We are a young firm putting a tethered, camera-carrying underwater vehicle into the hands of crews who inspect ships' hulls, dams and fish cages. A pilot flies it from a console on deck; the console and tether already exist.

1. Build 60 a year, about five a month. The first batches go straight to pilot users, and we expect changes between batches.
2. It works at 200 m, in sea and fresh water, and changes over between them at the quay.
3. It fits within 750 x 460 x 500 mm with the camera in any position, and weighs at most 45 kg ready to dive, for two people to carry.
4. The tether is 6 mm thick, brings 385 V DC and one signal pair, and may pull with 1,960 N. The supply gives 1,500 W.
5. It moves ahead, astern, up and down, and turns on the spot. We want 3 knots for transit. At a survey speed of 1 knot it stays within 10 degrees of level.
6. With power lost it stays upright and drifts slowly to the surface.
7. The camera looks from straight down to at least 75 degrees above level. It has light for dark water, which the crew can re-aim ashore.
8. A 12 mm test finger must not reach a turning propeller.
9. One hand grip on top takes a 500 N lift.
10. A failed outside unit is swapped at the quay with hand tools.

The maker has a general prototype and small-series shop, with outside suppliers for casting, moulding, machining, sheet metal, welding, plastics, printing, springs, rubber, finishing and electronics.

---

**What the brief really loads**

At 200 m the sea presses with 20 bar, so every dry room, window and shaft seal is a pressure problem. The tether's 1,960 N must go into the frame and not into a connector. The 1,500 W caps the number of thrusters. Staying upright without power means lift high and weight low.

**An open frame with the float on top**

A closed, streamlined body would go faster, but every repair would start by opening it. I choose an open frame: two side plates, a base and a deck of 15 mm HDPE, which is lighter than water and can't corrode. An aluminium frame would be stiffer, but its weight would have to be bought back in float. Self-tapping steel inserts take the loaded screws, and four tie rods brace deck to base.

The float stands on the deck, from 227.5 to 395 mm above the skids. Ordinary light foam would crush at 20 bar, so it is rigid syntactic foam. The electronics hull lies low, with its axis at 79 mm. I estimate 56 mm between the centres of lift and mass, so about 37 kg rights itself with up to 362 N x 0.056 m = 20 N m.

**Four thrusters, and where they fit**

One vertical thruster on the centreline would meet the hull. Two stand beside it, and two horizontal ones, 232 mm apart, drive and steer. Six would allow sideways travel, but 6 x 48 V x 6.5 A = 1,872 W is over the supply. Four take 1,248 W.

The noses of the vertical thrusters end about 3 mm above the horizontal cans. Raising the horizontal pair by 50 mm would push the vertical ducts out through the top of the float. So the horizontal thrust stays low, an estimated 130 mm under the centre of drag, and lifts the bow. With 0.122 m² of front and a drag coefficient of 1, drag at 1 knot is about 17 N. That gives 2.2 N m against 20, or about 6 degrees. At 3 knots the drag is 149 N and its moment uses nearly all the righting moment. That stays open: it takes thrust nearer the centre of drag, or a slower transit if the buyer agrees.

**Thrusters that don't feel the depth**

A dry motor can would put 20 bar on a rotating seal. A magnetic coupling avoids the seal, but needs a thin wall between its magnets that holds the full pressure. I fill the can with oil and let the sea press on a rolling diaphragm in the nose. A spring adds 1.6 N/mm x 12 mm = 19 N over 855 mm², about 0.2 bar, so a leak goes outward.

The motor gives 0.22 N m at 12,000 rpm. Through a 4:1 planetary stage at 92 % that is 0.81 N m at 3,000 rpm, against an estimated 0.78 N m for the 100 mm propeller. Thrust should be 79 N at rest and 47 N at 3 knots, to be measured. The propeller shaft runs in two 6901 bearings held both ways, because thrust reverses.

A guard of 1 mm wire rings at 8 mm pitch covers each duct's outlet and closes 14 % of the jet. A cap welded to its middle hides the turning shaft nut, which a finger could otherwise touch. An open inlet would save thrust, but its 32 mm between tail and duct would let fingers reach the blades. So the spider that carries the duct has three rings, cut with it from one plate by water jet. They close 13 % of the inlet and leave gaps of 8.8 mm at most. I reckon their loss like the guard's, at 0.2 of the jet's dynamic pressure. At the same shaft power that takes the thrust at rest from 87 N to 87 N x (1.2 / 1.4)^(2/3) = 79 N, and at 3 knots from 55 N to 47 N.

**Dry rooms and glass**

The hull tube is 112 mm outside and 98 mm inside, which passes an 84 mm wide tray of boards. At its 110 mm waists the hoop stress is 2 x 2 MPa x 55² / (55² - 49²) = 19 MPa, little for 6061-T6. The end face sets the wall: 6 mm there leaves 1.5 mm on each side of an M3 thread, and less at the very mouth, where the bore opens for the O-rings.

The camera's window is toughened glass, 62 x 12 mm. Bending gives 1.2 x 2 MPa x (27.9/12)² = 13 MPa, against 20 allowed for lasting load. The lamps' 50 x 10 mm glass sees 12. Each rests on an acetal ring, so its loaded face never touches metal.

The power converter sheds about 40 W. A 10 mm aluminium tray carries it to the wet rear cap, at an estimated 0.7 K/W, or 28 K.

**Turning the whole camera**

Tilting a camera inside a dome would need a large, optically good pressure dome. I turn a plain sealed pod instead, on a cross tube with its own gearmotor inside. The motor's output is held still in the port bracket, and the tube walks round it. Even with all 1.7 kg of the estimated moving mass at 84 mm, the pod needs 1.4 N m in air; the drive gives 3. A tolerance ring slips at 4.5 N m if the pod is struck. A pin in a groove stops the travel about one degree past 95 down and 85 up.

Two 20 W lamps hang beside the pod, each aimed by slackening one screw.

**Tether, lifting and cables**

The tether's pull goes to a pad eye, bolted through the deck to a steel plate. Each of the four M5 bolts carries 490 N in shear, or 35 MPa on 14.2 mm². The eye's centre is 13 mm below the deck, which adds 1,960 x 13 / 36 / 2 = 354 N of tension, or 25 MPa, in two of them. The electrical plug stays out of that path. It also expects an earth core, which the brief doesn't name; the buyer must confirm it.

The top handle is 14 mm steel bar, held by a plate under the deck. At 500 N it sees at most 500 x 104 / 4 / 269 = 48 MPa.

Each outside unit has its own potted cable, with a wet-mateable plug at the hull's rear cap. Fourteen clips under the deck keep cables from the propellers, and two loops give slack for the tilt.

**Making sixty a year**

Moulds and dies would freeze shapes that the first users will want changed. Plates, base, deck and float are routed. Pressure housings are round so that they can be turned from 6061 and anodised. Sheet-metal brackets and weights are laser-cut, some then bent. Propellers are printed in PA12 powder, which makes both hands without tools. All four thrusters share one can, with three clamp beds that suit both mountings. Motors, gearboxes, bearings, seals, glass, connectors and clamps are bought.

**Assembly and service**

Thrusters, lamps, camera head and hull are built and tested as units. They go on the open deck and base, which are then joined by the rods. Side plates follow, and then the float is lowered over the handle. For service the hull is unplugged, unstrapped and lifted out at the bow; two jacking screws press its cap off.

From fresh water to sea, 36 litres gain 36 x 0.025 = 0.9 kg of lift. Four 0.25 kg weights screw under the base to take it up.

**Check against the brief**

- 60 a year, with changes: changes are met, since no piece we make needs a mould or die of its own. Five a month isn't shown until the maker has added up the hours.
- 200 m: the tube and glass calculations pass. The tilt unit's shaft seals, rated for 30 bar, do bear the full depth, though they turn slowly; they and every housing are to be pressure-tested.
- Fresh and sea water: met by the four weights; trim to be tested in a tank.
- Size: met, within 750 x 460 x 500. 662 mm long at the camera's furthest reach, 415 wide over the side bolts, 441 high.
- Mass: the first estimate is 33 kg, and the pieces with oil, cables and sea ballast add up to about 37, of 45 allowed; to be weighed.
- Tether pull: the bolts pass in shear and tension, as even A4-50 steel yields only at 210 MPa; their bending in the plastic, and the deck itself, are to be pull-tested.
- Supply: at rated current, thrusters 1,248 W, the rest 58 W and converter loss 40 W make 1,346 W. Met if the tether loses under 150 W, or about 10 ohms there and back at the console's 3.9 A; the buyer must give its resistance. All four motors peaking together would take 4 x 48 V x 9.75 A = 1,872 W, so the control board holds the four together to 4 x 6.5 = 26 A, and only some can peak at once.
- Movements: met, but it climbs more weakly than it dives, since the downward jets strike the horizontal thrusters and base.
- 3 knots: missed. The pair gives 94 N against 149 N of drag; a level vehicle would reach about 2.4 knots, but 94 N x 0.13 m = 12 N m against 20 lifts the bow about 38 degrees, so expect less. Reaching 3 needs more thrust, nearer the centre of drag, and so a new layout, which the model doesn't have: does the buyer want that before release, or is a slower transit enough?
- Level at 1 knot: about 6 degrees in the sea and 7 in fresh water by estimate, of 10 allowed, but without the tether. It pulls 0.12 m above the thrust, so in the sea some 11 N of drag on it would use up the rest; that drag must be worked out, and the trim tested.
- Upright and rising without power: the inlet rings and nut caps weigh 0.7 N under water, which leaves 3.5 - 0.7 = 2.8 N light by estimate; to be tested. A tether that sinks could take that up, so its weight in water must be known first.
- Camera range: met, 95 down and 85 up against 90 and 75, but near the top of the range the float cuts off the rear part of the picture. What stays free at 75 must be drawn for the lens, and the float's notch deepened if it's too little. Lamps re-aim by hand, but only from about 15 degrees down to 7 up, where they meet the deck. Light for looking straight down or 75 up isn't shown; the lamps must hang lower or turn with the camera, which the model doesn't have.
- Test finger: met for a plain 12 mm finger, since the widest gap is 8.8 mm at the inlet and 7.5 mm at the outlet, and a cap covers the shaft nut. A jointed finger has a slimmer tip, so both ends are to be tried with one before any vehicle goes to a pilot user. The blades turn only about 5 mm inside the outlet's wires; if it touches them, the guard must stand further off. The inlet can still draw in loose net; crews must keep hands and net away from it, and whether fish cages call for a finer screen is still to be settled with the buyer.
- 500 N lift: met in the handle, at 48 MPa of the 205 at which 316 yields; the deck joint is to be tested.
- Quayside swaps: plugs, screws and hose clamps need only hand tools, but the float must come off before the tilt unit. Getting a horizontal thruster out past the side plate and tie rods is to be tested.

design.py (build123d, millimetres) builds the pieces and their assembly, and ends with product, the parts list, where each made piece names the folder of its shop programs. Part 1 of 3:

FILE: design.py
"""Tethered inspection ROV for 200 m: two surge and two heave thrusters, a tilting camera and two lamps.

x to port, y aft, z up. Turned pieces have their axis along z, with z = 0 at their unit's front face.
"""
import math

from build123d import *


# ---- Threads and seals: nominal size -> pitch, clearance hole, countersink
PITCH = {2.5: 0.45, 3: 0.5, 4: 0.7, 5: 0.8, 6: 1.0, 8: 1.25, 10: 1.5}
CLEAR = {2.5: 2.9, 3: 3.4, 4: 4.5, 5: 5.5, 6: 6.6, 8: 9.0}
SINK = {3: 6.72, 4: 8.96, 5: 11.2}  # ISO 10642 heads
GROOVE = {2: (1.5, 2.8), 3: (2.5, 4.0)}  # O-ring cord -> depth and width of its groove
EASED = {2: 1.2, 3: 1.5}  # O-ring cord -> how much wider a bore is where screw holes pierce it
bend_r = {2: 2, 3: 4}  # sheet thickness -> inner radius of a bend
INSERTS = {4: (6.5, 0.75, 8, 5.8), 5: (8, 1.0, 10, 7), 6: (10, 1.5, 14, 8.8)}  # self-tapping, for the polyethylene: outer thread, pitch, length, pilot hole
spigot_play, seat_play, journal_press = 0.1, 0.01, 0.006  # on the diameter; a bearing's outer ring slides in H7, its inner ring is pressed on k5
lead_in, end_float, flat_play = 0.5, 0.1, 0.03  # chamfers; axial play in a seat; play at a flat that drives
seal_lead, seal_lead_l = 0.8, 2.2  # the 20 degree cone that an O-ring or a seal's lip meets first: on the radius, and its length
gasket_t, gasket_gap, glass_chamfer = 1, 0.8, 0.8  # the rubber before a window, free and under its bezel
cushion_t, cushion_play = 1, 0.6  # the acetal ring on which the sea presses a window, and how much smaller it is than the glass
thread_relief = (4.6, 2)  # diameter and width behind an M6 thread
port_thread, cable_d, penetrator_h = 10, 6, 16  # M10 x 1.5 penetrators and sockets for 6 mm cable
socket_thread, socket_zs, plug_h = (12, 1), (8, 18), 38  # a socket's thread for the locking sleeve, and its plug's height

# ---- Frame
sheet = 15
half_w = 185  # inner faces of the side plates
half_l = 270
base_z, deck_z = 7.5, 212.5  # undersides
base_top, deck_top = base_z + sheet, deck_z + sheet
edge_r, corner_r = 3, 4
deck_screws = [-250 + 50 * i for i in range(11)]
base_screws = [-234 + 52 * i for i in range(10)]
edge_hole = 13
grip_y = 15  # middle of the side handles and of the heave thrusters
float_screws = [(grip_y - 112, 340), (grip_y + 112, 340)]
rail_low, rail_high, rail_foot = 205, 233, 29
side_outline = [(-half_l, 0, 32), (half_l, 0, 36), (half_l, 311, 48), (185, 342, 400), (grip_y + 90, 355, 14), (grip_y + 66, 413, 14),
                (grip_y, 425, 260), (grip_y - 66, 413, 14), (grip_y - 90, 355, 14), (-180, 333, 70), (-half_l, 228, 90)]
grip_hole = [(grip_y - 67, 358, 14), (grip_y + 67, 358, 14), (grip_y + 57, 398, 22), (grip_y, 407, 200), (grip_y - 57, 398, 22)]
bay_windows = [[(-248, rail_foot, 18), (-75, rail_foot, 5), (15, rail_low, 5), (-248, rail_low, 22)],
               [(-52, rail_foot, 5), (246, rail_foot, 20), (246, rail_low, 14), (37, rail_low, 5)]]
truss_windows = [[(-224, rail_high, 9), (-162, rail_high), (-182, 294)],
                 [(-176, 301, 9), (-153, 236), (-122, 324), (-152, 318, 40)],
                 [(-147, rail_high), (-57, rail_high), (-88, 330), (-112, 326)],
                 [(-74, 331), (-44, 238), (-8, 338)],
                 [(-38, rail_high), (22, rail_high), (22, 328, 9), (-2, 328, 9)],
                 [(39, 338), (39, 244), (84, 244), (84, rail_high), (102, rail_high), (136, 331)],
                 [(134, 274), (168, 274), (151, 316)],
                 [(119, rail_high), (182, rail_high), (173, 259), (128, 259)],
                 [(161, 325), (196, rail_high), (215, rail_high), (215, 311)],
                 [(231, rail_high), (255, rail_high, 12), (255, 292, 24), (231, 307)]]
base_front, base_rear = -273, 262
spine, base_rim = 60, 155
base_windows = [[(spine, -238, 6), (base_rim + 4, -238, 5), (spine, -148, 6)],
                [(72, -129, 6), (130, -170, 6), (base_rim, -166, 6), (base_rim, -78, 6)],
                [(spine, -110, 6), (base_rim + 4, -54, 6), (88, -23, 6), (spine, -23, 6)],
                [(spine, -13, 6), (86, -13, 6), (86, 42, 6), (spine, 42, 6)],
                [(spine, 52, 6), (base_rim, 52, 6), (base_rim, 122, 6), (spine, 122, 6)],
                [(spine, 158, 6), (134, 158, 6), (134, 232, 6), (spine, 232, 6)]]
keel_groove = (20, 1)  # width and depth, under the hull's bow
notch_w, notch_end = 64, -157  # half width and aft end of the camera notch
sweep_end, sweep_steps = -110, ((45, 288), (34, 298))
lobe_tip, lobe_sweep = -322, 20  # y at the notch, and the angle at which the front edge falls back
stern = 276
deck_well, deck_tongue = (56, 169, 130, 40), (87, 28)  # a heave jet's opening: inner and outer edge, length, corner radius; tip and width of the saddle's tongue
ballast_size, ballast_count, ballast_y, ballast_pitch = (116, 70, 6), 4, 225, 80  # the stern stack, which ends 8 below the cables of the lowest sockets
keel_size, keel_pitch, keel_row = (90, 70, 5), 37, range(-3, 10)  # weights under the base, and their row of inserts, counted from the hull's front strap
keel_places = (-2, 1, 3, 7)  # the front insert of each weight, as trimmed for the sea
eye_plate, eye_pitch, eye_wire, eye_bore, eye_y = (40, 50, 4), (26, 36), 8, 22, 232  # the pad eye that takes the tether's pull
backing_plate, backing_r = (60, 56, 4), 6  # let into the deck's top over the pad eye
clip_d, clip_w, clip_t, clip_reach = 9.4, 12, 1.2, 11  # cable clips under the deck
clips = {"tilt aft": (44, 100, 0), "tilt fore": (44, -36, 0), "lamp aft": (33, 128, 180), "lamp fore": (72, -66, 90), "heave": (66, 128, 0),
         "surge aft": (166, 125, 0), "surge fore": (166, 38, 0)}  # place and heading on the port side

# ---- Float
float_gap = 0.5
crown_z, crown_y, crown_along, crown_across = 395, 0, 760, 1150  # summit, and the radii of the crown
brow_r, brow_z, brow_blend = 178, 222, 25  # front faces: radius, height of its centre, blend into the crown
stern_blend = 95
float_edge, flank_r = 12, 18
well_x, well_y, well_r = 118, 7, 75  # the cut-outs for the heave thrusters
float_bolts = [(sx * 138, y) for y in (-170, 170) for sx in (1, -1)]
pocket_d, pocket_z, pocket_edge = 32, 342, 3
sleeve_d, sleeve_wall = 10, 1.5
insert_d, insert_l = 10, 16
handle_d, handle_span, handle_top, handle_r, handle_slot = 14, 104, 434, 21, 18
handle_thread = 19
lift_plate, lift_screws = (56, 140, 4), [(x, y) for x in (-18, 18) for y in (-26, 26)]

# ---- Tie rods
rod_ys, rod_low_x, rod_high_x = (-196, 184), 152, 88
foot_size, foot_pitch, lug_size, pin_h, pin_d = (22, 44, 4), 32, (14, 5.6, 20), 13, 6.2
lug_r = 6
rod_rise = deck_z - base_top - 2 * pin_h
rod_pins = math.hypot(rod_low_x - rod_high_x, rod_rise)
rod_d, rod_thread, rod_l = 10, 20, 148
clevis_w, clevis_l = 12, 24  # DIN 71752 G 6 x 12

# ---- Hull
hull_d, hull_bore, hull_seat, hull_l = 112, 98, 100, 360  # the length
hull_y, hull_z = -235, 79
hull_spigot, hull_rings, hull_screw_z, hull_screws = 26, (13, 19.5), 7, 6
dome_h, dome_knuckle = 22, 12
dome_bore, dome_floor = 74, -6
cap_flange, cap_pcd, jack_angles = 8, 106, (30, 210)
hull_ports = {"camera": (0, 38), "port lamp": (26, 30), "starboard lamp": (-26, 30), "port heave": (12.5, 13), "starboard heave": (-12.5, 13),
              "port surge": (37, 13), "starboard surge": (-37, 13), "tether": (12, -21), "vacuum": (-12, -21), "depth": (34, -21),
              "tilt": (-34, -21)}
anode_at, anode_size, earth_at = (0, -40), (26, 20), (22, -34)
hull_saddle_ys, hull_saddle_w, hull_saddle_h, hull_saddle_let, hull_saddle_pitch = (-115, 70), 80, 20, 5, 62
hull_waist, strap_x, strap_slot = 110, 50, (4, 18)  # saddles and straps lie in two waists of the tube
band_w, band_t = 12, 0.7  # DIN 3017 worm-drive clamps
band_thread, band_thread_pitch, band_thread_count = (0.3, 1, 6), 2.5, 12  # the grooves that the worm runs in: depth, width, length
tray_size, tray_y = (84, 304, 10), -6  # its top lies that far from the hull's axis
tray_foot, tray_foot_pitch, tray_pitch = (80, 12, 14), 40, 64
tray_windows, tray_window_w = ((28, 64), (80, 110), (126, 170)), 60  # they keep the heat from the control board
guide_t = 10
board_t, board_spacer, board_w, board_inset = 1.6, 6, 84, 4.5
control_l, control_y = 84, 52  # length, and middle along the tray
drive_l, drive_ys = 46, [118 + 48 * i for i in range(4)]
converter_size, converter_y, converter_pitch = (61, 117, 13), 233, (50.8, 106.7)  # a full brick
modem_size, modem_y, modem_pitch = (45, 60, 12), 46, 52
block_size, block_y, block_pitch = (56, 22, 16), 118, 48
control_plugs = {"power": (-27, 6), "tilt": (-27, -14), "depth": (27, 8), "leak": (27, -4), "modem": (27, -18), "port lamp": (20, 24), "camera": (0, 24),
                 "starboard lamp": (-20, 24), "port surge": (21, 35), "port heave": (7, 35), "starboard heave": (-7, 35), "starboard surge": (-21, 35)}
drive_plugs = {"power": (-27, 7), "motor": (27, 5), "signal": (-26, -18)}

# ---- Thruster
can_d, can_l, can_bore, can_spigot, can_pcd = 64, 130, 46, 9, 55
can_screws = [30 + 60 * i for i in range(6)]
can_port_z, plug_angles, plug_flat, plug_flat_l = 16, (120, 240), 31, 14
port_flat = 30.5
nose_l, nose_rim, nose_tip_r, head_seat, seam = 34, 10, 11, 6, 0.3
shield_t, shield_floor, preload_gap, oil_way_pcd = 7, -1.5, 1, 31  # the end shield's flange, the floor of its oil room, and the room for the wave spring
diaphragm_bore, diaphragm_t, diaphragm_seat, diaphragm_flange, diaphragm_squeeze = 36, 0.5, 44, 1.5, 0.3
cup_d, cup_l, cup_head, cup_z, cup_stroke = 30, 8, 3, -6, 5  # the cup that backs the diaphragm stands at mid-stroke
spring_d, spring_wire, spring_l = 18, 1.4, 18  # 30 long when free, 1.6 N/mm: it keeps the oil 0.15 to 0.3 bar above the sea
vent_d, vent_pcd, tip_vent_d = 3, 28, 4
stator_d, stator_bore, stator_z, stator_l = 45, 25, 26, 44
rotor_d, rotor_z, rotor_l = 24, 30, 36
wall_z, wall_t = 76, 12  # bulkhead between motor and gearbox
gear_d, gear_pcd, gear_z, gear_l, gear_pilot_l = 42, 36, wall_z + wall_t, 29, 6
B608, B6901, B6800 = (8, 22, 7), (12, 24, 6), (10, 19, 5)  # bore, outside, width; open bearings of clearance C3
circlip_groove, circlip_t = (25.2, 1.3), 1.2  # DIN 472, 24
seal_size = (10, 19, 5)
ring_relief, shaft_way, spider_bore = 18, 12, 15  # bores that clear a bearing's inner ring, and the propeller shaft
rotor_bearings = (2, wall_z)
prop_bearings = (126, 148)
tail_end, tail_d, tail_pilot, spider_pcd = 171, 38, (23, 2), 29
spider_t, arm_t, arm_angles, pad_w, pad_t, pad_screw = 7, 3, (60, 180, 300), 18, 6, 5.5
grille_rings, grille_t = (42, 34, 26), 1.5  # the spider's rings across the inlet, from the outside in: radii and thickness; they close 13 % and leave 8.8 at most
duct_d, duct_bore, duct_z, duct_l = 112, 103, 168, 37
stay_z, stay_flat, stay_w, stay_l, stay_pitch = duct_z + 27, 55, 12, 27, 16
guard_t, guard_spoke, guard_spokes, guard_pcd, guard_screw_hole, guard_ear = 1.5, 1.5, 6, (duct_d + duct_bore) / 2, 2.7, 6.7
guard_wire, guard_pitch, guard_set_down = 1, 8, 0.04  # rings and spokes close 14 % of the jet; the welds set a ring down into the spokes
guard_cap = (23, 1, 9)  # over the turning shaft nut: diameter, wall, height
guard_rings = {name: duct_bore / 2 - k * guard_pitch for k, name in enumerate(("Outer", "Second", "Third", "Inner"), 1)}  # radii
hub_d, hub_z, hub_l = 24, 182, 20
drive_pin, drive_pin_z = (3, 18), hub_z + 2  # the cross pin that carries the propeller's torque and thrust
prop_d, prop_pitch, blades = 100, 90, 3
blade_edge = 1.2
blade_rows = [(8, 19, 8), (18, 27, 6.4), (29, 41, 4.8), (40, 52, 3.4), (51, 50, 2.2)]  # radius, chord, thickness: wet and at peak thrust a blade gives 1.2 mm, 4.5 from the spider
sun_d, sun_flat, drive_d, drive_flat = 6, 2.5, 8, 3  # D-ends: diameter, and the flat's distance from the axis
gear_ratio = 4
surge_x, surge_y, surge_z = 116, -50, 79
heave_x, heave_z, heave_saddle_let = 121, 148, 3.5
saddle_w, saddle_l, saddle_back = 20, 60, surge_z - base_top
saddle_slot, band_pitch = (36, 40), 36  # the slots' walls, from the can's axis
surge_saddle_y = 20
can_waist, can_waist_zs = can_d - 2 * band_t, [surge_saddle_y - surge_y + (k - 0.5) * band_pitch for k in range(3)]  # beds for the clamps
saddle_bolt_pitch, saddle_stay_x = 18, 46  # a heave saddle stands on its end, on one long bolt
heave_seat, heave_seat_x = (36, saddle_w + 0.4), heave_x - 42
angle_size, angle_t, angle_hole, angle_pitch, angle_corner = (17, 50, 16), 2, 10.5, 38, 6

# ---- Camera tilt
tilt_y, tilt_z, tilt_pose, tilt_range = -242, 180, 8, (-95, 85)
tilt_l, tilt_d, tilt_bore = 140, 38, 30
drive_flange, idler_flange = 6, 16
tilt_wall, tilt_motor_pcd, tilt_motor_size = (29, 39), 23, (28, 66)
tilt_screw_zs, tilt_screw_angles = (13, 120), (60, 180, 300)
tilt_ring_zs, idler_z = (20, 112), 109
tilt_port_z, tilt_port_flat, tilt_port_angle = 132, 17, 45
tilt_bearing_z, tilt_shaft_thread = 19, 10.5
tang_w, tang_seat, tang_depth = 4, 7.4, 9  # the pocket for the motor's shaft
tilt_pilot, tilt_shaft_way, idler_way, idler_way_end = 16, 11, 12, tilt_port_z + 4.5
bracket_x, bracket_w, bracket_pitch = tilt_l / 2 + 0.5, 38, 24
key_size, key_press, key_screw_at = (16, 28, 12), 0.08, (5, 10)  # the set screw: above the axis, and from the bracket's inner face
clutch_d, clutch_l = 11.5, 10  # the seat of the tolerance ring, which slips when the pod is struck
stop_pin, stop_let, stop_r, stop_angle, stop_play = (6, 14), 8, 13.5, 300, 0.5  # the pin in the idler cap, and its play in the bracket's groove
home_switch, home_r, home_angle, home_wall, home_magnet = (4, 25), 9.5, 240, 2, (5, 3)  # it meets its magnet at the lower end of the range
collar_r, collar_top, collar_lug, collar_slit, collar_screw = 22.5, 28, (30, 10), 1.5, 25
collars = [(-30, 10), (0, 22), (30, 10)]  # place along the tube, width
cradle_w, cradle_front, cradle_rear, cradle_waist, cradle_screws = 72, 48, 32, 20.5, (-14, 8)
pod_up, pod_front, pod_bands = 81, 77, (-35, 20)

# ---- Camera pod
pod_d, pod_l, pod_bore, pod_pcd = 82, 111, 62, 72
bezel_t, bezel_opening, bezel_screws = 8, 52, 8
pod_window, pod_window_z, pod_neck, pod_neck_l = (62, 12), 5, 50, 6  # at 20 bar: 13 MPa in the toughened glass, which may bear 20, and 7 MPa on its cushion
pod_flange, pod_cap_screws, pod_port = 6, 6, (0, 14)
camera_pitch, camera_spacer, elbow_stem = 32, 50, 24

# ---- Lamps
lamp_x, lamp_y, lamp_z, lamp_aims = 135, -225, 173, (-12, 3)  # the pivot; port and starboard aim
lamp_head_d, lamp_d, lamp_tail_d, lamp_l, lamp_pivot, lamp_flat = 64, 55, 52, 108, 60, 26
lamp_bezel_l, lamp_lip, lamp_relief, lamp_opening, lamp_thread, lamp_pin_pcd = 22, 2.8, 6, 42, (58, 1.5), 53
lamp_window, reflector_d = (50, 10), 42  # at 20 bar: 12 MPa in the toughened glass, which may bear 20, and 9 MPa on its cushion
lamp_pin_d, lamp_wire_d, lamp_flat_zs = 2.5, 5, (lamp_bezel_l + 18, lamp_pivot + 12)
emitter_z, emitter_room, emitter_r, lamp_wire = 23, 40.4, 16.5, 17
lamp_bore, lamp_room_z, lamp_pcd, lamp_flange = 40, 72, 46, 8
hanger_w, hanger_t, hanger_leg, hanger_hole, hanger_pitch = 30, 3, 22, 15, 16

DOWN = (Align.CENTER, Align.CENTER, Align.MAX)
UP = (Align.CENTER, Align.CENTER, Align.MIN)


# ======== Sketching and hole helpers
def polar(r, angle):
    return r * math.cos(math.radians(angle)), r * math.sin(math.radians(angle))


def outline(corners, plane=Plane.XY, radius=0):
    """A face through corners (u, v) or (u, v, corner radius)."""
    spots, runs = [Vector(*c[:2]) for c in corners], []
    for k, corner in enumerate(corners):
        here, r = spots[k], corner[2] if len(corner) > 2 else radius
        back, on = (spots[k - 1] - here).normalized(), (spots[(k + 1) % len(spots)] - here).normalized()
        half = math.radians(back.get_angle(on)) / 2
        leg = r / math.tan(half)
        runs.append([here + back * leg, here + (back + on).normalized() * (r / math.sin(half) - r), here + on * leg] if r else [here])
    edges = []
    for run, after in zip(runs, runs[1:] + runs[:1]):
        if len(run) == 3:
            edges.append(Edge.make_three_point_arc(*run))
        if (after[0] - run[-1]).length > 1e-6:
            edges.append(Edge.make_line(run[-1], after[0]))
    face = Face(Wire(edges))
    return plane * (face if face.normal_at().Z > 0 else -face)


def half_section(*corners):
    """A turned piece's half section, from corners (radius, z)."""
    return outline(corners, Plane.XZ)


def both_sides(corners):
    """The port half of an outline, closed by its mirror image."""
    return [*corners, *[(-c[0], *c[1:]) for c in reversed(corners)]]


def rims(builder, *circles):
    """The circular edges (diameter, z) round the axis."""
    return [e for e in builder.edges().filter_by(GeomType.CIRCLE)
            if any(abs(2 * e.radius - d) < 1e-3 and (e.arc_center - Vector(0, 0, z)).length < 1e-3 for d, z in circles)]


def face_at(z, way=1):
    """The plane at z whose normal points out of the material."""
    return Plane((0, 0, z), x_dir=(1, 0, 0), z_dir=(0, 0, way))


def ring_of(z, way, pcd, angles):
    return [Plane((*polar(pcd / 2, a), z), x_dir=(1, 0, 0), z_dir=(0, 0, way)).location for a in angles]


def radial(r, z, angles):
    return [Plane((*polar(r, a), z), x_dir=(0, 0, 1), z_dir=(*polar(1, a), 0)).location for a in angles]


def evenly(count, first=0):
    return [first + 360 * i / count for i in range(count)]


def drilled(d, depth):
    Cylinder(d / 2, depth, align=DOWN, mode=Mode.SUBTRACT)


def tapped(size, depth, blind=True):
    drilled(size, depth)
    if blind:
        drilled(round(size - PITCH[size], 2), depth + 2 * PITCH[size])


def insert_hole(size, depth):
    drilled(INSERTS[size][3], depth)


def countersunk(size, depth):
    r, top = CLEAR[size] / 2, SINK[size] / 2
    add(Solid.revolve(half_section((0, -depth), (r, -depth), (r, r - top), (top + 0.2, 0.2), (0, 0.2)), 360, Axis.Z), mode=Mode.SUBTRACT)


def bored_through(d):
    Cylinder(d / 2, 1000, mode=Mode.SUBTRACT)


def spot_face(d, height):
    Cylinder(d / 2, height, align=UP, mode=Mode.SUBTRACT)


def ring_groove(bore, z, cord, inside=False):
    """The groove for an O-ring that seals in that bore, or round a window of that size."""
    depth, width = GROOVE[cord]
    r0, r1 = (bore / 2 - 1, bore / 2 + depth) if inside else (bore / 2 - depth, bore / 2 + 1)
    revolve(half_section((r0, z), (r1, z), (r1, z + width), (r0, z + width)), Axis.Z, mode=Mode.SUBTRACT)


def eased_mouth(bore, cord, z0, z1):
    """Widens a bore from its mouth at z0 to z1, so that an O-ring passes the screw holes untouched and is squeezed by a taper."""
    wide, taper = (bore + EASED[cord]) / 2, math.copysign(2, z1 - z0)
    revolve(half_section((0, z0), (wide, z0), (wide, z1), (bore / 2, z1 + taper), (0, z1 + taper)), Axis.Z, mode=Mode.SUBTRACT)


def led_in(bore, z, way):
    """The slim cone at a bore's mouth that squeezes an O-ring as it enters."""
    end = z + way * seal_lead_l
    revolve(half_section((0, z), (bore / 2 + seal_lead, z), (bore / 2, end), (0, end)), Axis.Z, mode=Mode.SUBTRACT)


def tapered(d0, d1, z0, z1):
    with Locations((0, 0, z0)):
        Cone(d0 / 2, d1 / 2, z1 - z0, align=UP)


def waisted(d, z0, z1):
    revolve(half_section((d / 2, z0), (d, z0), (d, z1), (d / 2, z1)), Axis.Z, mode=Mode.SUBTRACT)


def stack(*steps):
    """Cylinders (diameter, z0, z1) on the axis."""
    for d, z0, z1 in steps:
        with Locations((0, 0, z0)):
            Cylinder(d / 2, z1 - z0, align=UP)


def flat_on(distance, z0, z1, angle=0):
    """Mills a flat at that distance from the axis."""
    with Locations(radial(distance, (z0 + z1) / 2, [angle])):
        Box(z1 - z0, 60, 20, align=UP, mode=Mode.SUBTRACT)


def relieved(z, way):
    """The groove that an M6 thread runs out in, from its shoulder at z."""
    d, width = thread_relief
    revolve(half_section((d / 2, z), (3, z), (3, z + way * width), (d / 2, z + way * width)), Axis.Z, mode=Mode.SUBTRACT)


def d_hole(d, flat, z0, z1):
    with BuildSketch(Plane.XY.offset(z0)) as shape:
        Circle(d / 2)
        with Locations((flat + d / 2, 0)):
            Rectangle(d, d, mode=Mode.SUBTRACT)
    extrude(shape.sketch, z1 - z0, mode=Mode.SUBTRACT)


# ======== Frame
def make_port_plate():
    with BuildPart() as plate:
        extrude(outline(side_outline), sheet)
        extrude([outline(w, radius=corner_r) for w in (grip_hole, *bay_windows, *truss_windows)], sheet, mode=Mode.SUBTRACT)
        fillet(plate.edges().group_by(Axis.Z)[0] + plate.edges().group_by(Axis.Z)[-1], edge_r)
        with Locations([(y, deck_z + sheet / 2, sheet) for y in deck_screws] + [(y, base_z + sheet / 2, sheet) for y in base_screws]
                       + [(*at, sheet) for at in float_screws]):
            countersunk(5, sheet)
        with Locations((grip_y, heave_z + stay_z, sheet)):
            drilled(CLEAR[6], sheet)
    return plate.part


def make_starboard_plate():
    with BuildPart() as plate:
        add(make_port_plate())
        mirror(about=Plane.XY, mode=Mode.REPLACE)
    return plate.part


def edge_holes(ys):
    return [Plane((sx * half_w, y, sheet / 2), z_dir=(sx, 0, 0)).location for sx in (1, -1) for y in ys]


def foot_holes(x):
    return [(sx * x, y + sy * foot_pitch / 2) for sx in (1, -1) for y in rod_ys for sy in (1, -1)]


angle_screws = [(sx * surge_x + k * (saddle_w / 2 + angle_hole), surge_saddle_y + sy * angle_pitch / 2) for sx in (1, -1) for k in (1, -1) for sy in (1, -1)]
hull_saddle_screws = [(sx * hull_saddle_pitch / 2, y) for y in hull_saddle_ys for sx in (1, -1)]
ballast_screws = [(sx * ballast_pitch / 2, ballast_y) for sx in (1, -1)]
keel_ys = {k: y for k in keel_row if (y := hull_saddle_ys[0] + k * keel_pitch) not in hull_saddle_ys}
keel_inserts = [(0, y) for y in keel_ys.values()]
bracket_screws = [(sx * (bracket_x + sheet / 2), tilt_y + sy * bracket_pitch / 2) for sx in (1, -1) for sy in (1, -1)]
hanger_screws = [(sx * (lamp_x + lamp_flat + hanger_t - hanger_hole), lamp_y + sy * hanger_pitch / 2) for sx in (1, -1) for sy in (1, -1)]
heave_bolts = [(sx * (heave_x - saddle_stay_x), grip_y) for sx in (1, -1)]
eye_holes = [(sx * eye_pitch[0] / 2, sy * eye_pitch[1] / 2) for sx in (1, -1) for sy in (1, -1)]
eye_screws = [(x, eye_y + y) for x, y in eye_holes]
clip_screws = [(sx * (x + polar(clip_reach, heading)[0]), y + polar(clip_reach, heading)[1]) for x, y, heading in clips.values() for sx in (1, -1)]


def make_base():
    with BuildPart() as base:
        extrude(outline(both_sides([(half_w, base_front), (half_w, base_rear)]), radius=corner_r), sheet)
        extrude([outline([(sx * x, y, r) for x, y, r in w]) for w in base_windows for sx in (1, -1)], sheet, mode=Mode.SUBTRACT)
        fillet(base.edges().group_by(Axis.Z)[-1], edge_r)
        with BuildSketch(Plane.XY.offset(sheet)):  # the hull's saddles are let in
            with Locations([(0, y) for y in hull_saddle_ys]):
                RectangleRounded(hull_saddle_w + 8, sheet + 0.4, 3.5)
        extrude(amount=-hull_saddle_let, mode=Mode.SUBTRACT)
        with Locations((0, hull_saddle_ys[0], sheet)):
            Box(keel_groove[0], half_l, keel_groove[1], align=(Align.CENTER, Align.MAX, Align.MAX), mode=Mode.SUBTRACT)
        with BuildSketch():  # slots for the hull's straps
            with Locations([(sx * (strap_x + strap_slot[0] / 2), y) for sx in (1, -1) for y in hull_saddle_ys]):
                SlotOverall(strap_slot[1], strap_slot[0], rotation=90)
        extrude(amount=sheet, mode=Mode.SUBTRACT)
        for size, spots in ((5, foot_holes(rod_low_x) + keel_inserts), (4, angle_screws)):
            with Locations([(*at, sheet) for at in spots]):
                insert_hole(size, sheet)
        with Locations([Location((*at, 0), (180, 0, 0)) for at in hull_saddle_screws]):
            countersunk(5, sheet)
        with Locations([Location((*at, 0), (180, 0, 0)) for at in ballast_screws]):  # the thread only keeps a stud from dropping out
            tapped(5, sheet, blind=False)
            Cone(0, SINK[5] / 2, SINK[5] / 2, align=DOWN, mode=Mode.SUBTRACT)
        with Locations(edge_holes(base_screws)):
            insert_hole(5, edge_hole)
    return base.part


def lobe_front(x):
    return lobe_tip + (x - notch_w) * math.tan(math.radians(lobe_sweep))


def make_deck():
    (inner, outer, length, radius), (tip, tongue) = deck_well, deck_tongue
    half_well = [(outer, length / 2, radius), (inner, length / 2, radius), (inner, tongue / 2, 6), (tip, tongue / 2, 4)]
    well = [*half_well, *[(x, -y, r) for x, y, r in reversed(half_well)]]
    with BuildPart() as deck:
        extrude(outline(both_sides([(notch_w, sweep_end, notch_w), (notch_w, lobe_tip, 10), (half_w, lobe_front(half_w), float_edge),
                                    (half_w, stern, float_edge)])), sheet)
        extrude([outline([(sx * x, grip_y + y, r) for x, y, r in well]) for sx in (1, -1)], sheet, mode=Mode.SUBTRACT)
        fillet(deck.edges().group_by(Axis.Z)[0], edge_r)
        with BuildSketch(Plane.XY.offset(sheet)):  # the heave thrusters' saddles are let in
            with Locations([(sx * heave_seat_x, grip_y) for sx in (1, -1)]):
                RectangleRounded(*heave_seat, 3.5)
        extrude(amount=-heave_saddle_let, mode=Mode.SUBTRACT)
        with Locations([(0, sy * handle_span / 2, sheet) for sy in (1, -1)]):
            drilled(handle_d + 1, sheet)
        with BuildSketch(Plane.XY.offset(sheet)):
            with Locations((0, eye_y)):
                RectangleRounded(backing_plate[0] + 0.4, backing_plate[1] + 0.4, backing_r)
        extrude(amount=-backing_plate[2], mode=Mode.SUBTRACT)
        for size, spots in ((6, float_bolts), (5, foot_holes(rod_high_x) + lift_screws), (4, hanger_screws)):
            with Locations([(*at, sheet) for at in spots]):
                insert_hole(size, sheet)
        for size, spots in ((6, heave_bolts), (5, eye_screws)):
            with Locations([(*at, sheet) for at in spots]):
                drilled(CLEAR[size], sheet)
        with Locations([(*at, sheet) for at in clip_screws]):
            tapped(4, sheet, blind=False)
        with Locations([(*at, sheet) for at in bracket_screws]):
            countersunk(5, sheet)
        with Locations(edge_holes(deck_screws)):
            insert_hole(5, edge_hole)
    return deck.part


def float_skin(grow=0):
    """The float's outer body, or the body that lies `grow` outside it: a sharp core, thickened by the radius of the edges."""
    e, sweep = float_edge, Vector(*polar(1, lobe_sweep))
    notch, well, wide, brow = notch_w + e, well_r + e, half_w - float_gap - e, brow_r - e
    keel = Axis((0, crown_y, crown_z - crown_along), (1, 0, 0))
    front = Plane((notch_w, lobe_tip, brow_z), x_dir=(-sweep.Y, sweep.X, 0), z_dir=sweep)
    with BuildPart() as skin:
        with BuildSketch(Plane.XZ.offset(-crown_y), mode=Mode.PRIVATE) as across:
            with Locations((0, crown_z - crown_across)):
                Circle(crown_across - e)
            with Locations((0, 250)):
                Rectangle(2 * half_w + 80, 400, mode=Mode.INTERSECT)
        revolve(across.sketch.face().rotate(keel, -35), keel, 70)
        with Locations((0, stern - e, brow_z + 1)):
            Box(half_w + 30, 700, 300, align=(Align.MIN, Align.MAX, Align.MIN), mode=Mode.INTERSECT)
        extrude(outline([(e, -50), (800, -50), (800, brow), (e, brow, brow)], front), 400, both=True, mode=Mode.INTERSECT)
        for way, blend in ((-1, brow_blend), (1, stern_blend)):
            fillet([c for c in skin.edges() if c.bounding_box().size.X > half_w and way * c.center().Y > 200 and c.center().Z > brow_z + 40], blend - e)
        mirror(about=Plane.YZ)
        extrude(outline(both_sides([(notch, notch_end + e, notch), (notch, -400), (wide, -400), (wide, well_y - well, flank_r - e),
                                    (well_x - well, well_y - well, well), (well_x - well, well_y + well, well),
                                    (wide, well_y + well, flank_r - e), (wide, 400)])), 500, mode=Mode.INTERSECT)
        offset(amount=e + grow, kind=Kind.ARC)
        split(bisect_by=Plane.XY.offset(deck_top - grow / 4))
    return skin.part


def make_float():
    """In the vehicle's coordinates."""
    with BuildPart() as foam:
        add(float_skin())
        with BuildSketch():
            SlotOverall(handle_span + handle_slot, handle_slot, rotation=90)
        extrude(amount=crown_z + 1, mode=Mode.SUBTRACT)
        for half, top in sweep_steps:
            extrude(outline(both_sides([(half, sweep_end, half), (half, lobe_tip)])), top, mode=Mode.SUBTRACT)
        with Locations([(*at, pocket_z) for at in float_bolts]):
            spot_face(pocket_d, crown_z - pocket_z)
        fillet([e for e in foam.edges(Select.LAST) if e.bounding_box().min.Z > pocket_z + 1], pocket_edge)
        with Locations([(*at, pocket_z) for at in float_bolts]):
            drilled(sleeve_d + 0.5, pocket_z - deck_top)
        with Locations([Plane((sx * (half_w - float_gap), y, z), z_dir=(sx, 0, 0)).location for sx in (1, -1) for y, z in float_screws]):
            drilled(insert_d + 0.2, insert_l + 2)
    return foam.part


def make_sleeve():  # keeps a float bolt from crushing the foam
    with BuildPart() as sleeve:
        Cylinder(sleeve_d / 2, pocket_z - deck_top, align=UP)
        Hole(sleeve_d / 2 - sleeve_wall)
    return sleeve.part


def make_handle():
    rise = handle_top - deck_z
    with BuildPart() as handle:
        with BuildLine(Plane.XZ):
            FilletPolyline((-handle_span / 2, 0), (-handle_span / 2, rise), (handle_span / 2, rise), (handle_span / 2, 0), radius=handle_r)
        with BuildSketch(Plane((-handle_span / 2, 0, 0))):
            Circle(handle_d / 2)
        sweep()
        with Locations([Location((sx * handle_span / 2, 0, 0), (180, 0, 0)) for sx in (1, -1)]):
            tapped(8, handle_thread)
    return handle.part


def make_lifting_plate():
    with BuildPart() as plate:
        with BuildSketch():
            RectangleRounded(*lift_plate[:2], 10)
            with Locations([(0, sy * handle_span / 2) for sy in (1, -1)]):
                Circle(CLEAR[8] / 2, mode=Mode.SUBTRACT)
            with Locations(lift_screws):
                Circle(CLEAR[5] / 2, mode=Mode.SUBTRACT)
        extrude(amount=lift_plate[2])
    return plate.part


def make_ballast():  # four level the vehicle and leave it a little light in fresh water; the studs take no more
    with BuildPart() as plate:
        with BuildSketch():
            RectangleRounded(*ballast_size[:2], 8)
            with Locations([(x, 0) for x, _ in ballast_screws]):
                Circle(CLEAR[6] / 2, mode=Mode.SUBTRACT)
        extrude(amount=ballast_size[2])
    return plate.part


def make_keel_weight():  # four, spread about the centre of buoyancy, take up the sea's greater lift; one moved by one insert trims 0.2 degrees
    w, length, t = keel_size
    with BuildPart() as weight:
        with BuildSketch():
            RectangleRounded(w, length, 8)
        extrude(amount=t)
        with Locations([(0, s * keel_pitch / 2, t) for s in (1, -1)]):
            countersunk(5, t)
    return weight.part


def make_backing_plate():  # spreads the tether's pull from the pad eye's four bolts into the deck
    w, length, t = backing_plate
    with BuildPart() as plate:
        with BuildSketch():
            RectangleRounded(w, length, backing_r)
        extrude(amount=t)
        with Locations([(*at, t) for at in eye_holes]):
            countersunk(5, t)
    return plate.part


def make_rod_foot():
    (w, length, t), (lug_w, lug_t, lug_h) = foot_size, lug_size
    with BuildPart() as foot:
        with BuildSketch():
            RectangleRounded(w, length, 6)
        extrude(amount=t)
        extrude(outline([(-lug_w / 2, t), (lug_w / 2, t), (lug_w / 2, lug_h, lug_r), (-lug_w / 2, lug_h, lug_r)], Plane.XZ), lug_t / 2, both=True)
        with Locations([(0, sy * foot_pitch / 2, t) for sy in (1, -1)]):
            drilled(CLEAR[5], t)
        with Locations(Plane((0, lug_t / 2, pin_h), z_dir=(0, 1, 0))):
            drilled(pin_d, lug_t)
    return foot.part


def make_tie_rod():
    with BuildPart() as rod:
        Cylinder(rod_d / 2, rod_l - 2 * rod_thread)
        Cylinder(6 / 2, rod_l)
        chamfer(rims(rod, *[(d, s * z) for s in (1, -1) for d, z in ((rod_d, rod_l / 2 - rod_thread), (6, rod_l / 2))]), 0.8)
        for s in (1, -1):
            relieved(s * (rod_l / 2 - rod_thread), s)
    return rod.part


# ======== Hull
hull_angles = evenly(hull_screws)
hull_plug, hull_mouth, hull_mouth_l = hull_seat - spigot_play, hull_seat + EASED[3], hull_screw_z + 3.5
hull_waists = [[y - hull_y + s * (sheet + 0.4) / 2 for s in (-1, 1)] for y in hull_saddle_ys]


def make_hull_tube():
    with BuildPart() as tube:
        Cylinder(hull_d / 2, hull_l, align=UP)
        Hole(hull_bore / 2)
        with Locations(face_at(0, -1), face_at(hull_l)):
            drilled(hull_seat, hull_spigot + 2)
        eased_mouth(hull_seat, 3, 0, hull_mouth_l)
        for ends in hull_waists:
            waisted(hull_waist, *ends)
        chamfer(rims(tube, (hull_mouth, 0)), lead_in)
        led_in(hull_seat, hull_l, -1)
        with Locations(radial(hull_d / 2, hull_screw_z, hull_angles)):
            drilled(CLEAR[4], 8)
        with Locations(ring_of(hull_l, 1, cap_pcd, hull_angles)):  # the rear cap's screws
            tapped(3, 7.5)
    return tube.part


def hull_spigot_on(cap):
    """The spigot that both ends of the hull have, with two O-rings."""
    Cylinder(hull_plug / 2, hull_spigot, align=UP)
    chamfer(rims(cap, (hull_plug, hull_spigot)), 1)
    for z in hull_rings:
        ring_groove(hull_seat, z, 3)


def dome_section(r, z, height, knuckle):
    """A crown that runs into a knuckle: half section from the rim at z to the apex `height` before it."""
    crown = ((r - knuckle) ** 2 + height ** 2 - knuckle ** 2) / (2 * (height - knuckle))
    turn = math.degrees(math.atan2(crown - height, r - knuckle))
    meet = (r - knuckle + polar(knuckle, turn)[0], z - polar(knuckle, turn)[1])
    with BuildSketch(Plane.XZ) as section:
        with BuildLine():
            RadiusArc((r, z), meet, knuckle)
            RadiusArc(meet, (0, z - height), crown)
            Polyline((0, z - height), (0, z), (r, z))
        make_face()
    return section.sketch


def make_hull_dome():
    with BuildPart() as dome:
        revolve(dome_section(hull_d / 2, 0, dome_h, dome_knuckle), Axis.Z)
        hull_spigot_on(dome)
        stack((hull_mouth - spigot_play, 0, hull_mouth_l - 0.3))
        with Locations(radial((hull_mouth - spigot_play) / 2, hull_screw_z, hull_angles)):
            tapped(4, 8)
        with Locations(face_at(hull_spigot)):
            drilled(dome_bore, hull_spigot - dome_floor)
        chamfer(rims(dome, (dome_bore, dome_floor)), 8)
    return dome.part


def make_hull_cap():
    with BuildPart() as cap:
        Cylinder(hull_d / 2, cap_flange, align=DOWN)
        chamfer(rims(cap, (hull_d, -cap_flange)), 0.3)
        hull_spigot_on(cap)
        with Locations(ring_of(-cap_flange, -1, cap_pcd, hull_angles)):
            drilled(CLEAR[3], cap_flange)
        with Locations(ring_of(-cap_flange, -1, cap_pcd, jack_angles)):
            tapped(3, cap_flange, blind=False)
        with Locations([Location((*at, -cap_flange), (180, 0, 0)) for at in hull_ports.values()]):
            tapped(port_thread, 12, blind=False)
            drilled(port_thread - PITCH[port_thread], cap_flange + hull_spigot)
        with Locations(Location((*anode_at, -cap_flange), (180, 0, 0))):
            tapped(5, 12)
        with Locations([(sx * tray_foot_pitch / 2, 0, hull_spigot) for sx in (1, -1)]):
            tapped(4, 13)
        with Locations((*earth_at, hull_spigot)):
            tapped(4, 8)
    return cap.part


def make_hull_saddle():
    """Stands on y = 0; the hull's axis is parallel to z."""
    axis = hull_z - base_top + hull_saddle_let
    with BuildPart() as saddle:
        with BuildSketch():
            Rectangle(hull_saddle_w, hull_saddle_h, align=(Align.CENTER, Align.MIN))
            with Locations((0, axis)):
                Circle(hull_waist / 2, mode=Mode.SUBTRACT)
        extrude(amount=sheet)
        with Locations([Plane((sx * hull_saddle_pitch / 2, 0, sheet / 2), z_dir=(0, -1, 0)).location for sx in (1, -1)]):
            tapped(5, hull_saddle_h, blind=False)
    return saddle.part


def board_holes(length):
    return [(sx * (board_w / 2 - board_inset), sy * (length / 2 - board_inset)) for sx in (1, -1) for sy in (1, -1)]


boards = [(control_l, control_y), *[(drive_l, y) for y in drive_ys]]
tray_ends = (guide_t / 2, tray_size[1] - tray_foot[2] / 2)
converter_holes = [(sx * converter_pitch[0] / 2, sy * converter_pitch[1] / 2) for sx in (1, -1) for sy in (1, -1)]
modem_holes, block_holes = [(0, s * modem_pitch / 2) for s in (1, -1)], [(s * block_pitch / 2, 0) for s in (1, -1)]
tray_taps = ([(x, at + y) for length, at in boards for x, y in board_holes(length)]
             + [(x, at + y) for at, holes in ((converter_y, converter_holes), (modem_y, modem_holes), (block_y, block_holes)) for x, y in holes])


def make_tray():  # carries the converter's 40 W to the wet rear cap at 0.7 K/W; both joints of its foot are bare and bedded in heat-sink paste
    w, length, t = tray_size
    with BuildPart() as tray:
        with BuildSketch():
            RectangleRounded(w, length, 3, align=(Align.CENTER, Align.MIN))
            with Locations([(sx * tray_pitch / 2, y) for sx in (1, -1) for y in tray_ends]):
                Circle(CLEAR[4] / 2, mode=Mode.SUBTRACT)
            for start, end in tray_windows:
                with Locations((0, (start + end) / 2)):
                    RectangleRounded(tray_window_w, end - start, 5, mode=Mode.SUBTRACT)
        extrude(amount=t)
        with Locations([(*at, t) for at in tray_taps]):
            tapped(3, t, blind=False)
    return tray.part


def make_tray_foot():
    w, high, deep = tray_foot
    with BuildPart() as foot:
        Box(w, high, deep, align=UP)
        with Locations([(sx * tray_foot_pitch / 2, 0, deep) for sx in (1, -1)]):
            drilled(CLEAR[4], deep)
        with Locations([Plane((sx * tray_pitch / 2, -high / 2, deep / 2), z_dir=(0, -1, 0)).location for sx in (1, -1)]):
            tapped(4, high, blind=False)
    return foot.part


def make_tray_guide():  # slides on the bottom of the hull's bore
    chord = tray_y - tray_size[2]
    with BuildPart() as guide:
        with BuildSketch():
            Circle(hull_bore / 2 - 0.2)
            with Locations((0, chord)):
                Rectangle(tray_size[0], hull_bore, align=(Align.CENTER, Align.MAX), mode=Mode.INTERSECT)
        extrude(amount=guide_t)
        with Locations([Plane((sx * tray_pitch / 2, chord, guide_t / 2), z_dir=(0, 1, 0)).location for sx in (1, -1)]):
            tapped(4, 12.5)
    return guide.part


def bare_board(length):
    with BuildPart() as board:
        with BuildSketch():
            Rectangle(board_w, length)
            with Locations(board_holes(length)):
                Circle(3.2 / 2, mode=Mode.SUBTRACT)
        extrude(amount=board_t)
    return board.part


def make_control_board():
    return bare_board(control_l)


def make_drive_board():
    return bare_board(drive_l)


# ======== Thruster
can_plug = can_bore - spigot_play
rotor_seat, prop_seat, tilt_seat = (bearing[1] + seat_play for bearing in (B608, B6901, B6800))
rotor_journal, prop_journal, tilt_journal = (bearing[0] + journal_press for bearing in (B608, B6901, B6800))
bonded_seat = rotor_seat + seat_play
can_waists = [[z + s * (band_w + 0.4) / 2 for s in (-1, 1)] for z in can_waist_zs]
can_ring_z = 3  # the O-rings' grooves, from the can's faces
tail_seats = prop_bearings[1] + B6901[2] + end_float
tail_floor, circlip_z = tail_seats + 2, prop_bearings[0] - circlip_groove[1]
nose_face = -shield_t + 1.5  # the end of the nose's pilot, which clamps the diaphragm's flange
diaphragm_z = nose_face + diaphragm_flange - diaphragm_squeeze
cup_floor, spring_z = cup_z - cup_l - cup_stroke, cup_z - cup_head - spring_l
plug_flat_zs = (can_port_z - plug_flat_l / 2, can_port_z + plug_flat_l / 2)


def make_thruster_nose():
    """The sea comes in by four vents and bears on the diaphragm, so that the shaft seals hold no depth pressure."""
    r, pilot = can_d / 2, diaphragm_seat - spigot_play
    with BuildPart() as nose:
        revolve(half_section((0, -nose_l), (4, -nose_l, nose_tip_r), (r - 9, 11 - nose_l, 30), (r, -nose_rim, 6), (r, -shield_t), (0, -shield_t)), Axis.Z)
        stack((pilot, -shield_t, nose_face))
        with Locations(face_at(nose_face)):
            drilled(diaphragm_bore, nose_face - cup_floor)
            drilled(spring_d + 2, nose_face - spring_z)
        bored_through(tip_vent_d)
        chamfer(rims(nose, (can_d, -shield_t), (pilot, nose_face), (diaphragm_bore, nose_face)), seam)
        with Locations(ring_of(cup_floor, 1, vent_pcd, evenly(3))):
            drilled(vent_d, nose_l)
        with Locations(ring_of(-nose_rim, -1, can_pcd, can_screws)):
            drilled(CLEAR[3], nose_rim)
            spot_face(6, nose_l)
    return nose.part


def make_end_shield():
    with BuildPart() as shield:
        stack((can_d, -shield_t, 0), (can_plug, 0, can_spigot))
        ring_groove(can_bore, can_ring_z, 2)
        with Locations(face_at(can_spigot)):
            drilled(rotor_seat, can_spigot - rotor_bearings[0] + preload_gap)
            drilled(ring_relief, can_spigot + shield_t)
        with Locations(face_at(-shield_t, -1)):
            drilled(diaphragm_seat, shield_t + diaphragm_z)
            drilled(diaphragm_bore, shield_t + shield_floor)
        chamfer(rims(shield, (can_plug, can_spigot), (rotor_seat, can_spigot)), lead_in)
        chamfer(rims(shield, (can_d, -shield_t), (diaphragm_seat, -shield_t)), seam)
        with Locations(ring_of(can_spigot, 1, oil_way_pcd, evenly(3, can_screws[0]))):
            drilled(vent_d, can_spigot + shield_t)
        with Locations(ring_of(0, 1, can_pcd, can_screws)):
            drilled(CLEAR[3], shield_t)
    return shield.part


def make_compensator_cup():  # sweeps 8 cm3, against the 3 by which the oil swells when hot
    with BuildPart() as cup:
        stack((cup_d, cup_z - cup_l, cup_z))
        with Locations(face_at(cup_z - cup_l, -1)):
            drilled(spring_d + 1, cup_l - cup_head)
        fillet(rims(cup, (cup_d, cup_z)), 1)
        chamfer(rims(cup, (cup_d, cup_z - cup_l)), lead_in)
    return cup.part


def make_thruster_can():
    with BuildPart() as can:
        Cylinder(can_d / 2, can_l, align=UP)
        with Locations(face_at(0, -1)):
            for d, depth in ((can_bore, stator_z - 2), (stator_d + 0.05, stator_z + stator_l), (42, wall_z), (bonded_seat, wall_z + B608[2]), (ring_relief, gear_z)):
                drilled(d, depth)
        with Locations(face_at(can_l)):
            drilled(can_bore, can_l - gear_z - gear_pilot_l)
            drilled(gear_d + 0.05, can_l - gear_z)
        led_in(can_bore, 0, 1)
        led_in(can_bore, can_l, -1)
        chamfer(rims(can, (bonded_seat, wall_z), (gear_d + 0.05, gear_z + gear_pilot_l), (can_d, 0)), lead_in)
        for ends in can_waists:
            waisted(can_waist, *ends)
        with Locations(ring_of(0, -1, can_pcd, can_screws) + ring_of(can_l, 1, can_pcd, can_screws)):
            tapped(3, 7.5)
        with Locations(ring_of(gear_z, 1, gear_pcd, evenly(3))):
            tapped(3, wall_t, blind=False)
        with Locations(radial(port_flat, can_port_z, [0])):
            spot_face(18, 2)
            tapped(port_thread, 10, blind=False)
        for angle in plug_angles:
            flat_on(plug_flat, *plug_flat_zs, angle)
        with Locations(radial(plug_flat, can_port_z, plug_angles)):  # oil filler and bleeder
            tapped(5, 10, blind=False)
    return can.part


def make_thruster_tail():
    start, flange = can_l - can_spigot, can_l + head_seat
    pilot_d, pilot_l = tail_pilot
    with BuildPart() as tail:
        revolve(half_section((0, start), (can_plug / 2, start), (can_plug / 2, can_l), (can_d / 2, can_l), (can_d / 2, flange + 2), (can_d / 2 - 3, flange + 2),
                             (tail_d / 2, tail_end - 8), (tail_d / 2, tail_end), (pilot_d / 2 - 0.05, tail_end), (pilot_d / 2 - 0.05, tail_end + pilot_l), (0, tail_end + pilot_l)), Axis.Z)
        ring_groove(can_bore, can_l - can_ring_z - GROOVE[2][1], 2)
        with Locations(face_at(start, -1)):
            drilled(prop_seat, tail_seats - start)
            drilled(ring_relief, tail_floor - start)
        with Locations((0, 0, circlip_z)):
            spot_face(*circlip_groove)
        with Locations(face_at(tail_end + pilot_l)):
            drilled(seal_size[1], 2 * seal_size[2])
            drilled(shaft_way, tail_end - start)
        chamfer(rims(tail, (can_plug, start), (prop_seat, start), (seal_size[1], tail_end + pilot_l)), lead_in)
        with Locations(ring_of(flange, 1, can_pcd, can_screws)):
            drilled(CLEAR[3], head_seat)
            spot_face(6, tail_end - flange)
        with Locations(ring_of(tail_end, 1, spider_pcd, evenly(3))):
            tapped(3, 7.5)
    return tail.part


rotor_shaft_end, prop_shaft_ends, prop_thread_z = gear_z + 13, (gear_z + 19, hub_z + hub_l + 11), hub_z + hub_l - 0.2
seal_track = (prop_bearings[1] + B6901[2] + 0.5, hub_z - 3.5)  # ground and hard-chromed; the bearings pass over it with 1 mm to spare


def make_rotor_shaft():
    front, rear = rotor_bearings
    with BuildPart() as shaft:
        stack((rotor_journal, front, rear + B608[2] + 0.5), (9.96, front + B608[2], rear), (11.5, rotor_z + rotor_l, rear), (sun_d - 0.04, rear, rotor_shaft_end))
        chamfer(rims(shaft, (rotor_journal, front), (rotor_journal, rear + B608[2] + 0.5), (sun_d - 0.04, rotor_shaft_end)), 0.4)
        flat_on(sun_flat - flat_play, gear_z - 1, rotor_shaft_end + 1)
    return shaft.part


def make_propeller_shaft():
    (start, end), (front, rear) = prop_shaft_ends, prop_bearings
    with BuildPart() as shaft:
        stack((drive_d - 0.04, start, prop_thread_z), (prop_journal, front, seal_track[0]), (14.5, front + B6901[2], rear), (seal_size[0], *seal_track), (6, hub_z, end))
        tapered(seal_size[0], drive_d - 0.04, seal_track[1], hub_z - 0.5)
        chamfer(rims(shaft, (drive_d - 0.04, start), (prop_journal, front), (prop_journal, seal_track[0])), 0.4)
        chamfer(rims(shaft, (6, end)), 0.8)
        relieved(prop_thread_z, 1)
        flat_on(drive_flat - flat_play, start - 1, front)
        with Locations(radial(drive_d / 2, drive_pin_z, [0])):
            drilled(drive_pin[0] + 0.1, drive_d)
    return shaft.part


def make_bearing_spacer():  # between the outer rings
    front, rear = prop_bearings
    return ring(ring_relief + 2, B6901[1] - spigot_play, front + B6901[2], rear - end_float / 2)


stay_seat = [stay_z - duct_z + s * (stay_w + 1) / 2 for s in (-1, 1)]

stay_t, stay_screws = half_w - heave_x - stay_flat, [(0, s * stay_pitch / 2) for s in (1, -1)]
pad_angles = [a + s * pad_screw for a in arm_angles for s in (1, -1)]


def make_spider():
    """Carries the duct on three arms, keeps the shaft seals in, and keeps fingers out of the inlet by its rings."""
    rim = duct_bore / 2 - 0.03
    with BuildPart() as spider:
        with BuildSketch(mode=Mode.PRIVATE) as pad:
            Circle(rim)
            Circle(rim - pad_t, mode=Mode.SUBTRACT)
            Rectangle(rim, pad_w, align=(Align.MIN, Align.CENTER), mode=Mode.INTERSECT)
        with BuildSketch() as star:
            Circle(tail_d / 2)
            with PolarLocations(0, 3, arm_angles[0]):
                Rectangle(rim - 1, arm_t, align=(Align.MIN, Align.CENTER))
                add(pad.sketch)
            fillet([v for v in star.vertices() if Vector(v).length < rim - pad_t + 0.1 and min(abs(Vector(v).dot(Vector(*polar(1, a + 90)))) for a in arm_angles) < arm_t], 3.5)
        extrude(amount=spider_t)
        with BuildSketch():
            for r in grille_rings:
                Circle(r + grille_t / 2)
                Circle(r - grille_t / 2, mode=Mode.SUBTRACT)
        extrude(amount=spider_t)
        with Locations(face_at(0, -1)):
            drilled(tail_pilot[0], tail_pilot[1] + end_float)
            drilled(spider_bore, spider_t)
        with Locations(ring_of(spider_t, 1, spider_pcd, evenly(3))):
            countersunk(3, spider_t)
        with Locations(radial(rim, spider_t / 2, pad_angles)):
            tapped(3, pad_t + 2, blind=False)
    return spider.part


def make_duct():
    wall = (duct_d - duct_bore) / 2
    with BuildPart() as duct:
        revolve(half_section((duct_bore / 2, 0, wall / 2 - 0.25), (duct_d / 2, 0, wall / 2 - 0.25), (duct_d / 2, duct_l), (duct_bore / 2, duct_l)), Axis.Z)
        chamfer(rims(duct, (duct_d, duct_l)), lead_in)
        with Locations(ring_of(duct_l, 1, guard_pcd, arm_angles)):
            tapped(2.5, 7.5)
        with Locations(radial(duct_d / 2, tail_end + spider_t / 2 - duct_z, pad_angles)):
            countersunk(3, wall + 1)
        flat_on(stay_flat, *stay_seat)  # for a heave duct's stay to the side plate
        with Locations(radial(stay_flat, stay_z - duct_z, [0])), Locations(stay_screws):
            tapped(3, wall + 1, blind=False)
    return duct.part


def make_guard():
    """Carries the wire rings over the duct's outlet. Its rim lies behind the duct's wall and its middle behind the hub, so only the spokes stand in the jet."""
    with BuildPart() as guard:
        with BuildSketch():
            Circle(duct_d / 2)
            Circle(duct_bore / 2, mode=Mode.SUBTRACT)
            Circle(hub_d / 2)
            with PolarLocations(0, guard_spokes, arm_angles[0]):
                Rectangle(guard_pcd / 2, guard_spoke, align=(Align.MIN, Align.CENTER))
            Circle(hub_d / 2 - 2, mode=Mode.SUBTRACT)
            with PolarLocations(guard_pcd / 2, 3, arm_angles[0]):
                Circle(guard_ear / 2)
                Circle(guard_screw_hole / 2, mode=Mode.SUBTRACT)
        extrude(amount=guard_t)
    return guard.part


def guard_ring(name):
    """A hoop of wire, butt-welded shut."""
    with BuildPart() as hoop:
        Torus(guard_rings[name], guard_wire / 2)
    return hoop.part


def make_outer_guard_ring():
    return guard_ring("Outer")


def make_second_guard_ring():
    return guard_ring("Second")


def make_third_guard_ring():
    return guard_ring("Third")


def make_inner_guard_ring():
    return guard_ring("Inner")


def make_guard_cap():
    """Stands on the guard's middle, over the shaft nut; a small hole lets the air out."""
    d, wall, high = guard_cap
    with BuildPart() as cap:
        stack((d, 0, high))
        with Locations(face_at(0, -1)):
            drilled(d - 2 * wall, high - wall)
            drilled(3, high)
        chamfer(rims(cap, (d, high)), lead_in)
    return cap.part


def make_duct_stay():  # takes the bolt that ties a heave duct to its side plate
    with BuildPart() as stay:
        Box(stay_w, stay_l, stay_t, align=UP)
        with Locations(face_at(stay_t)):
            tapped(6, stay_t, blind=False)
            with Locations(stay_screws):
                countersunk(3, stay_t)
    return stay.part


def blade_section(r, chord, thick):
    """Two arcs between round edges, the same ahead and astern."""
    lift, flank, edge = math.degrees(math.atan2(prop_pitch, 2 * math.pi * r)), (chord - blade_edge) / 2, blade_edge / 2
    with BuildSketch(Plane((r, 0, hub_l / 2), x_dir=(0, -polar(1, lift)[0], polar(1, lift)[1]), z_dir=(1, 0, 0)), mode=Mode.PRIVATE) as section:
        with BuildLine():
            for s in (1, -1):
                ThreePointArc((-s * flank, s * edge), (0, s * thick / 2), (s * flank, s * edge))
                ThreePointArc((s * flank, s * edge), (s * chord / 2, 0), (s * flank, -s * edge))
        make_face()
    return section.sketch


def make_left_propeller():
    sections = [blade_section(*row) for row in blade_rows]
    with BuildPart(mode=Mode.PRIVATE) as blade:
        loft(sections)
        Cylinder(prop_d / 2, hub_l, align=UP, mode=Mode.INTERSECT)
    with BuildPart() as prop:
        Cylinder(hub_d / 2, hub_l, align=UP)
        chamfer(rims(prop, (hub_d, hub_l)), 1)
        with PolarLocations(0, blades):
            add(blade.part)
        bored_through(drive_d + 0.2)
        Box(drive_pin[1] + 0.6, drive_pin[0] + 0.3, drive_pin_z - hub_z + drive_pin[0] / 2, align=UP, mode=Mode.SUBTRACT)
    return prop.part


def make_right_propeller():
    with BuildPart() as prop:
        add(make_left_propeller())
        mirror(about=Plane.XZ, mode=Mode.REPLACE)
    return prop.part


def make_thruster_saddle():
    """The can's axis is the z axis; the hose clamps pass through the slots."""
    near, far = saddle_slot
    with BuildPart() as saddle:
        with BuildSketch():
            with Locations((saddle_back, 0)):
                Rectangle(saddle_back - 20, saddle_w, align=(Align.MAX, Align.CENTER))
            Circle(can_d / 2, mode=Mode.SUBTRACT)
        extrude(amount=saddle_l / 2, both=True)
        with BuildSketch(Plane.XZ):
            with Locations([((near + far) / 2, s * saddle_l / 2) for s in (1, -1)]):
                SlotCenterToCenter(saddle_l - band_pitch + band_w, far - near, rotation=90)
        extrude(amount=saddle_w, both=True, mode=Mode.SUBTRACT)
        with Locations([Plane((saddle_back - angle_hole, saddle_w / 2, s * saddle_bolt_pitch / 2), z_dir=(0, 1, 0)).location for s in (1, -1)]):
            drilled(CLEAR[4], saddle_w)
        with Locations((saddle_stay_x, 0, saddle_l / 2)):
            drilled(CLEAR[6], saddle_l)
    return saddle.part


def bent_angle(foot, length, high, t):
    """Bent sheet; the heel lies on the y axis, the foot along x."""
    return extrude(outline([(0, 0, bend_r[t] + t), (foot, 0), (foot, t), (t, t, bend_r[t]), (t, high), (0, high)], Plane.XZ), length / 2, both=True)


def make_foot_angle():
    with BuildPart() as angle:
        bent_angle(*angle_size, angle_t)
        fillet(angle.edges().filter_by(Axis.Z).group_by(Axis.X)[-1], 3)
        chamfer(angle.edges().filter_by(Axis.X).group_by(Axis.Z)[-1], angle_corner)
        with Locations([(angle_hole, s * angle_pitch / 2, angle_t) for s in (1, -1)]
                       + [Plane((angle_t, s * saddle_bolt_pitch / 2, angle_hole), z_dir=(1, 0, 0)).location for s in (1, -1)]):
            drilled(CLEAR[4], angle_t)
    return angle.part


# ======== Camera tilt: x aft, y down, z to starboard
tilt_plug, tilt_mouth = tilt_bore - spigot_play, tilt_bore + EASED[2]
tilt_mouths = ((drive_flange, tilt_screw_zs[0] + 3), (tilt_l - idler_flange, tilt_screw_zs[1] - 3))
key_z = -(bracket_x - tilt_l / 2) - sheet  # the port bracket's outer face
tilt_shaft_end = tilt_wall[1] - 1.5
tang_z = tilt_shaft_end - tang_depth
tilt_shaft_start, home_z = key_z - end_float, tilt_l - home_wall
magnet_at = polar(home_r, home_angle + tilt_range[0] + 180)  # in the stop bracket, whose x is forward and y up


def make_tilt_tube():
    with BuildPart() as tube:
        with Locations((0, 0, drive_flange)):
            Cylinder(tilt_d / 2, tilt_l - drive_flange - idler_flange, align=UP)
        with Locations(face_at(0, -1)):
            drilled(tilt_bore, tilt_wall[0])
            drilled(tilt_pilot, tilt_wall[1])
        with Locations(face_at(tilt_l)):
            drilled(tilt_bore, tilt_l - tilt_wall[1])
        for mouth in tilt_mouths:
            eased_mouth(tilt_bore, 2, *mouth)
        chamfer(rims(tube, *[(d, z) for d in (tilt_d, tilt_mouth) for z, _ in tilt_mouths]), lead_in)
        with Locations(ring_of(tilt_wall[0] + 3, -1, tilt_motor_pcd, evenly(3))):
            drilled(CLEAR[2.5], tilt_wall[1] - tilt_wall[0])
            spot_face(5, 3)
        with Locations([at for z in tilt_screw_zs for at in radial(tilt_d / 2, z, tilt_screw_angles)]):
            drilled(CLEAR[3], 5)
    return tube.part


def make_tilt_drive_cap():
    end = tilt_wall[0] - 0.2
    with BuildPart() as cap:
        stack((tilt_d, 0, drive_flange), (tilt_mouth - spigot_play, 0, tilt_mouths[0][1] - 0.3), (tilt_plug, 0, end))
        ring_groove(tilt_bore, tilt_ring_zs[0], 2)
        with Locations(face_at(0, -1)):
            drilled(seal_size[1], 2 * seal_size[2])
        with Locations(face_at(end)):
            for d, z in ((tilt_seat, tilt_bearing_z - end_float), (16, tilt_bearing_z - 3), (tilt_shaft_way, 0)):
                drilled(d, end - z)
        chamfer(rims(cap, (tilt_d, 0), (seal_size[1], 0), (tilt_plug, end), (tilt_seat, end)), lead_in)
        with Locations(radial((tilt_mouth - spigot_play) / 2, tilt_screw_zs[0], tilt_screw_angles)):
            tapped(3, 5.5)
    return cap.part
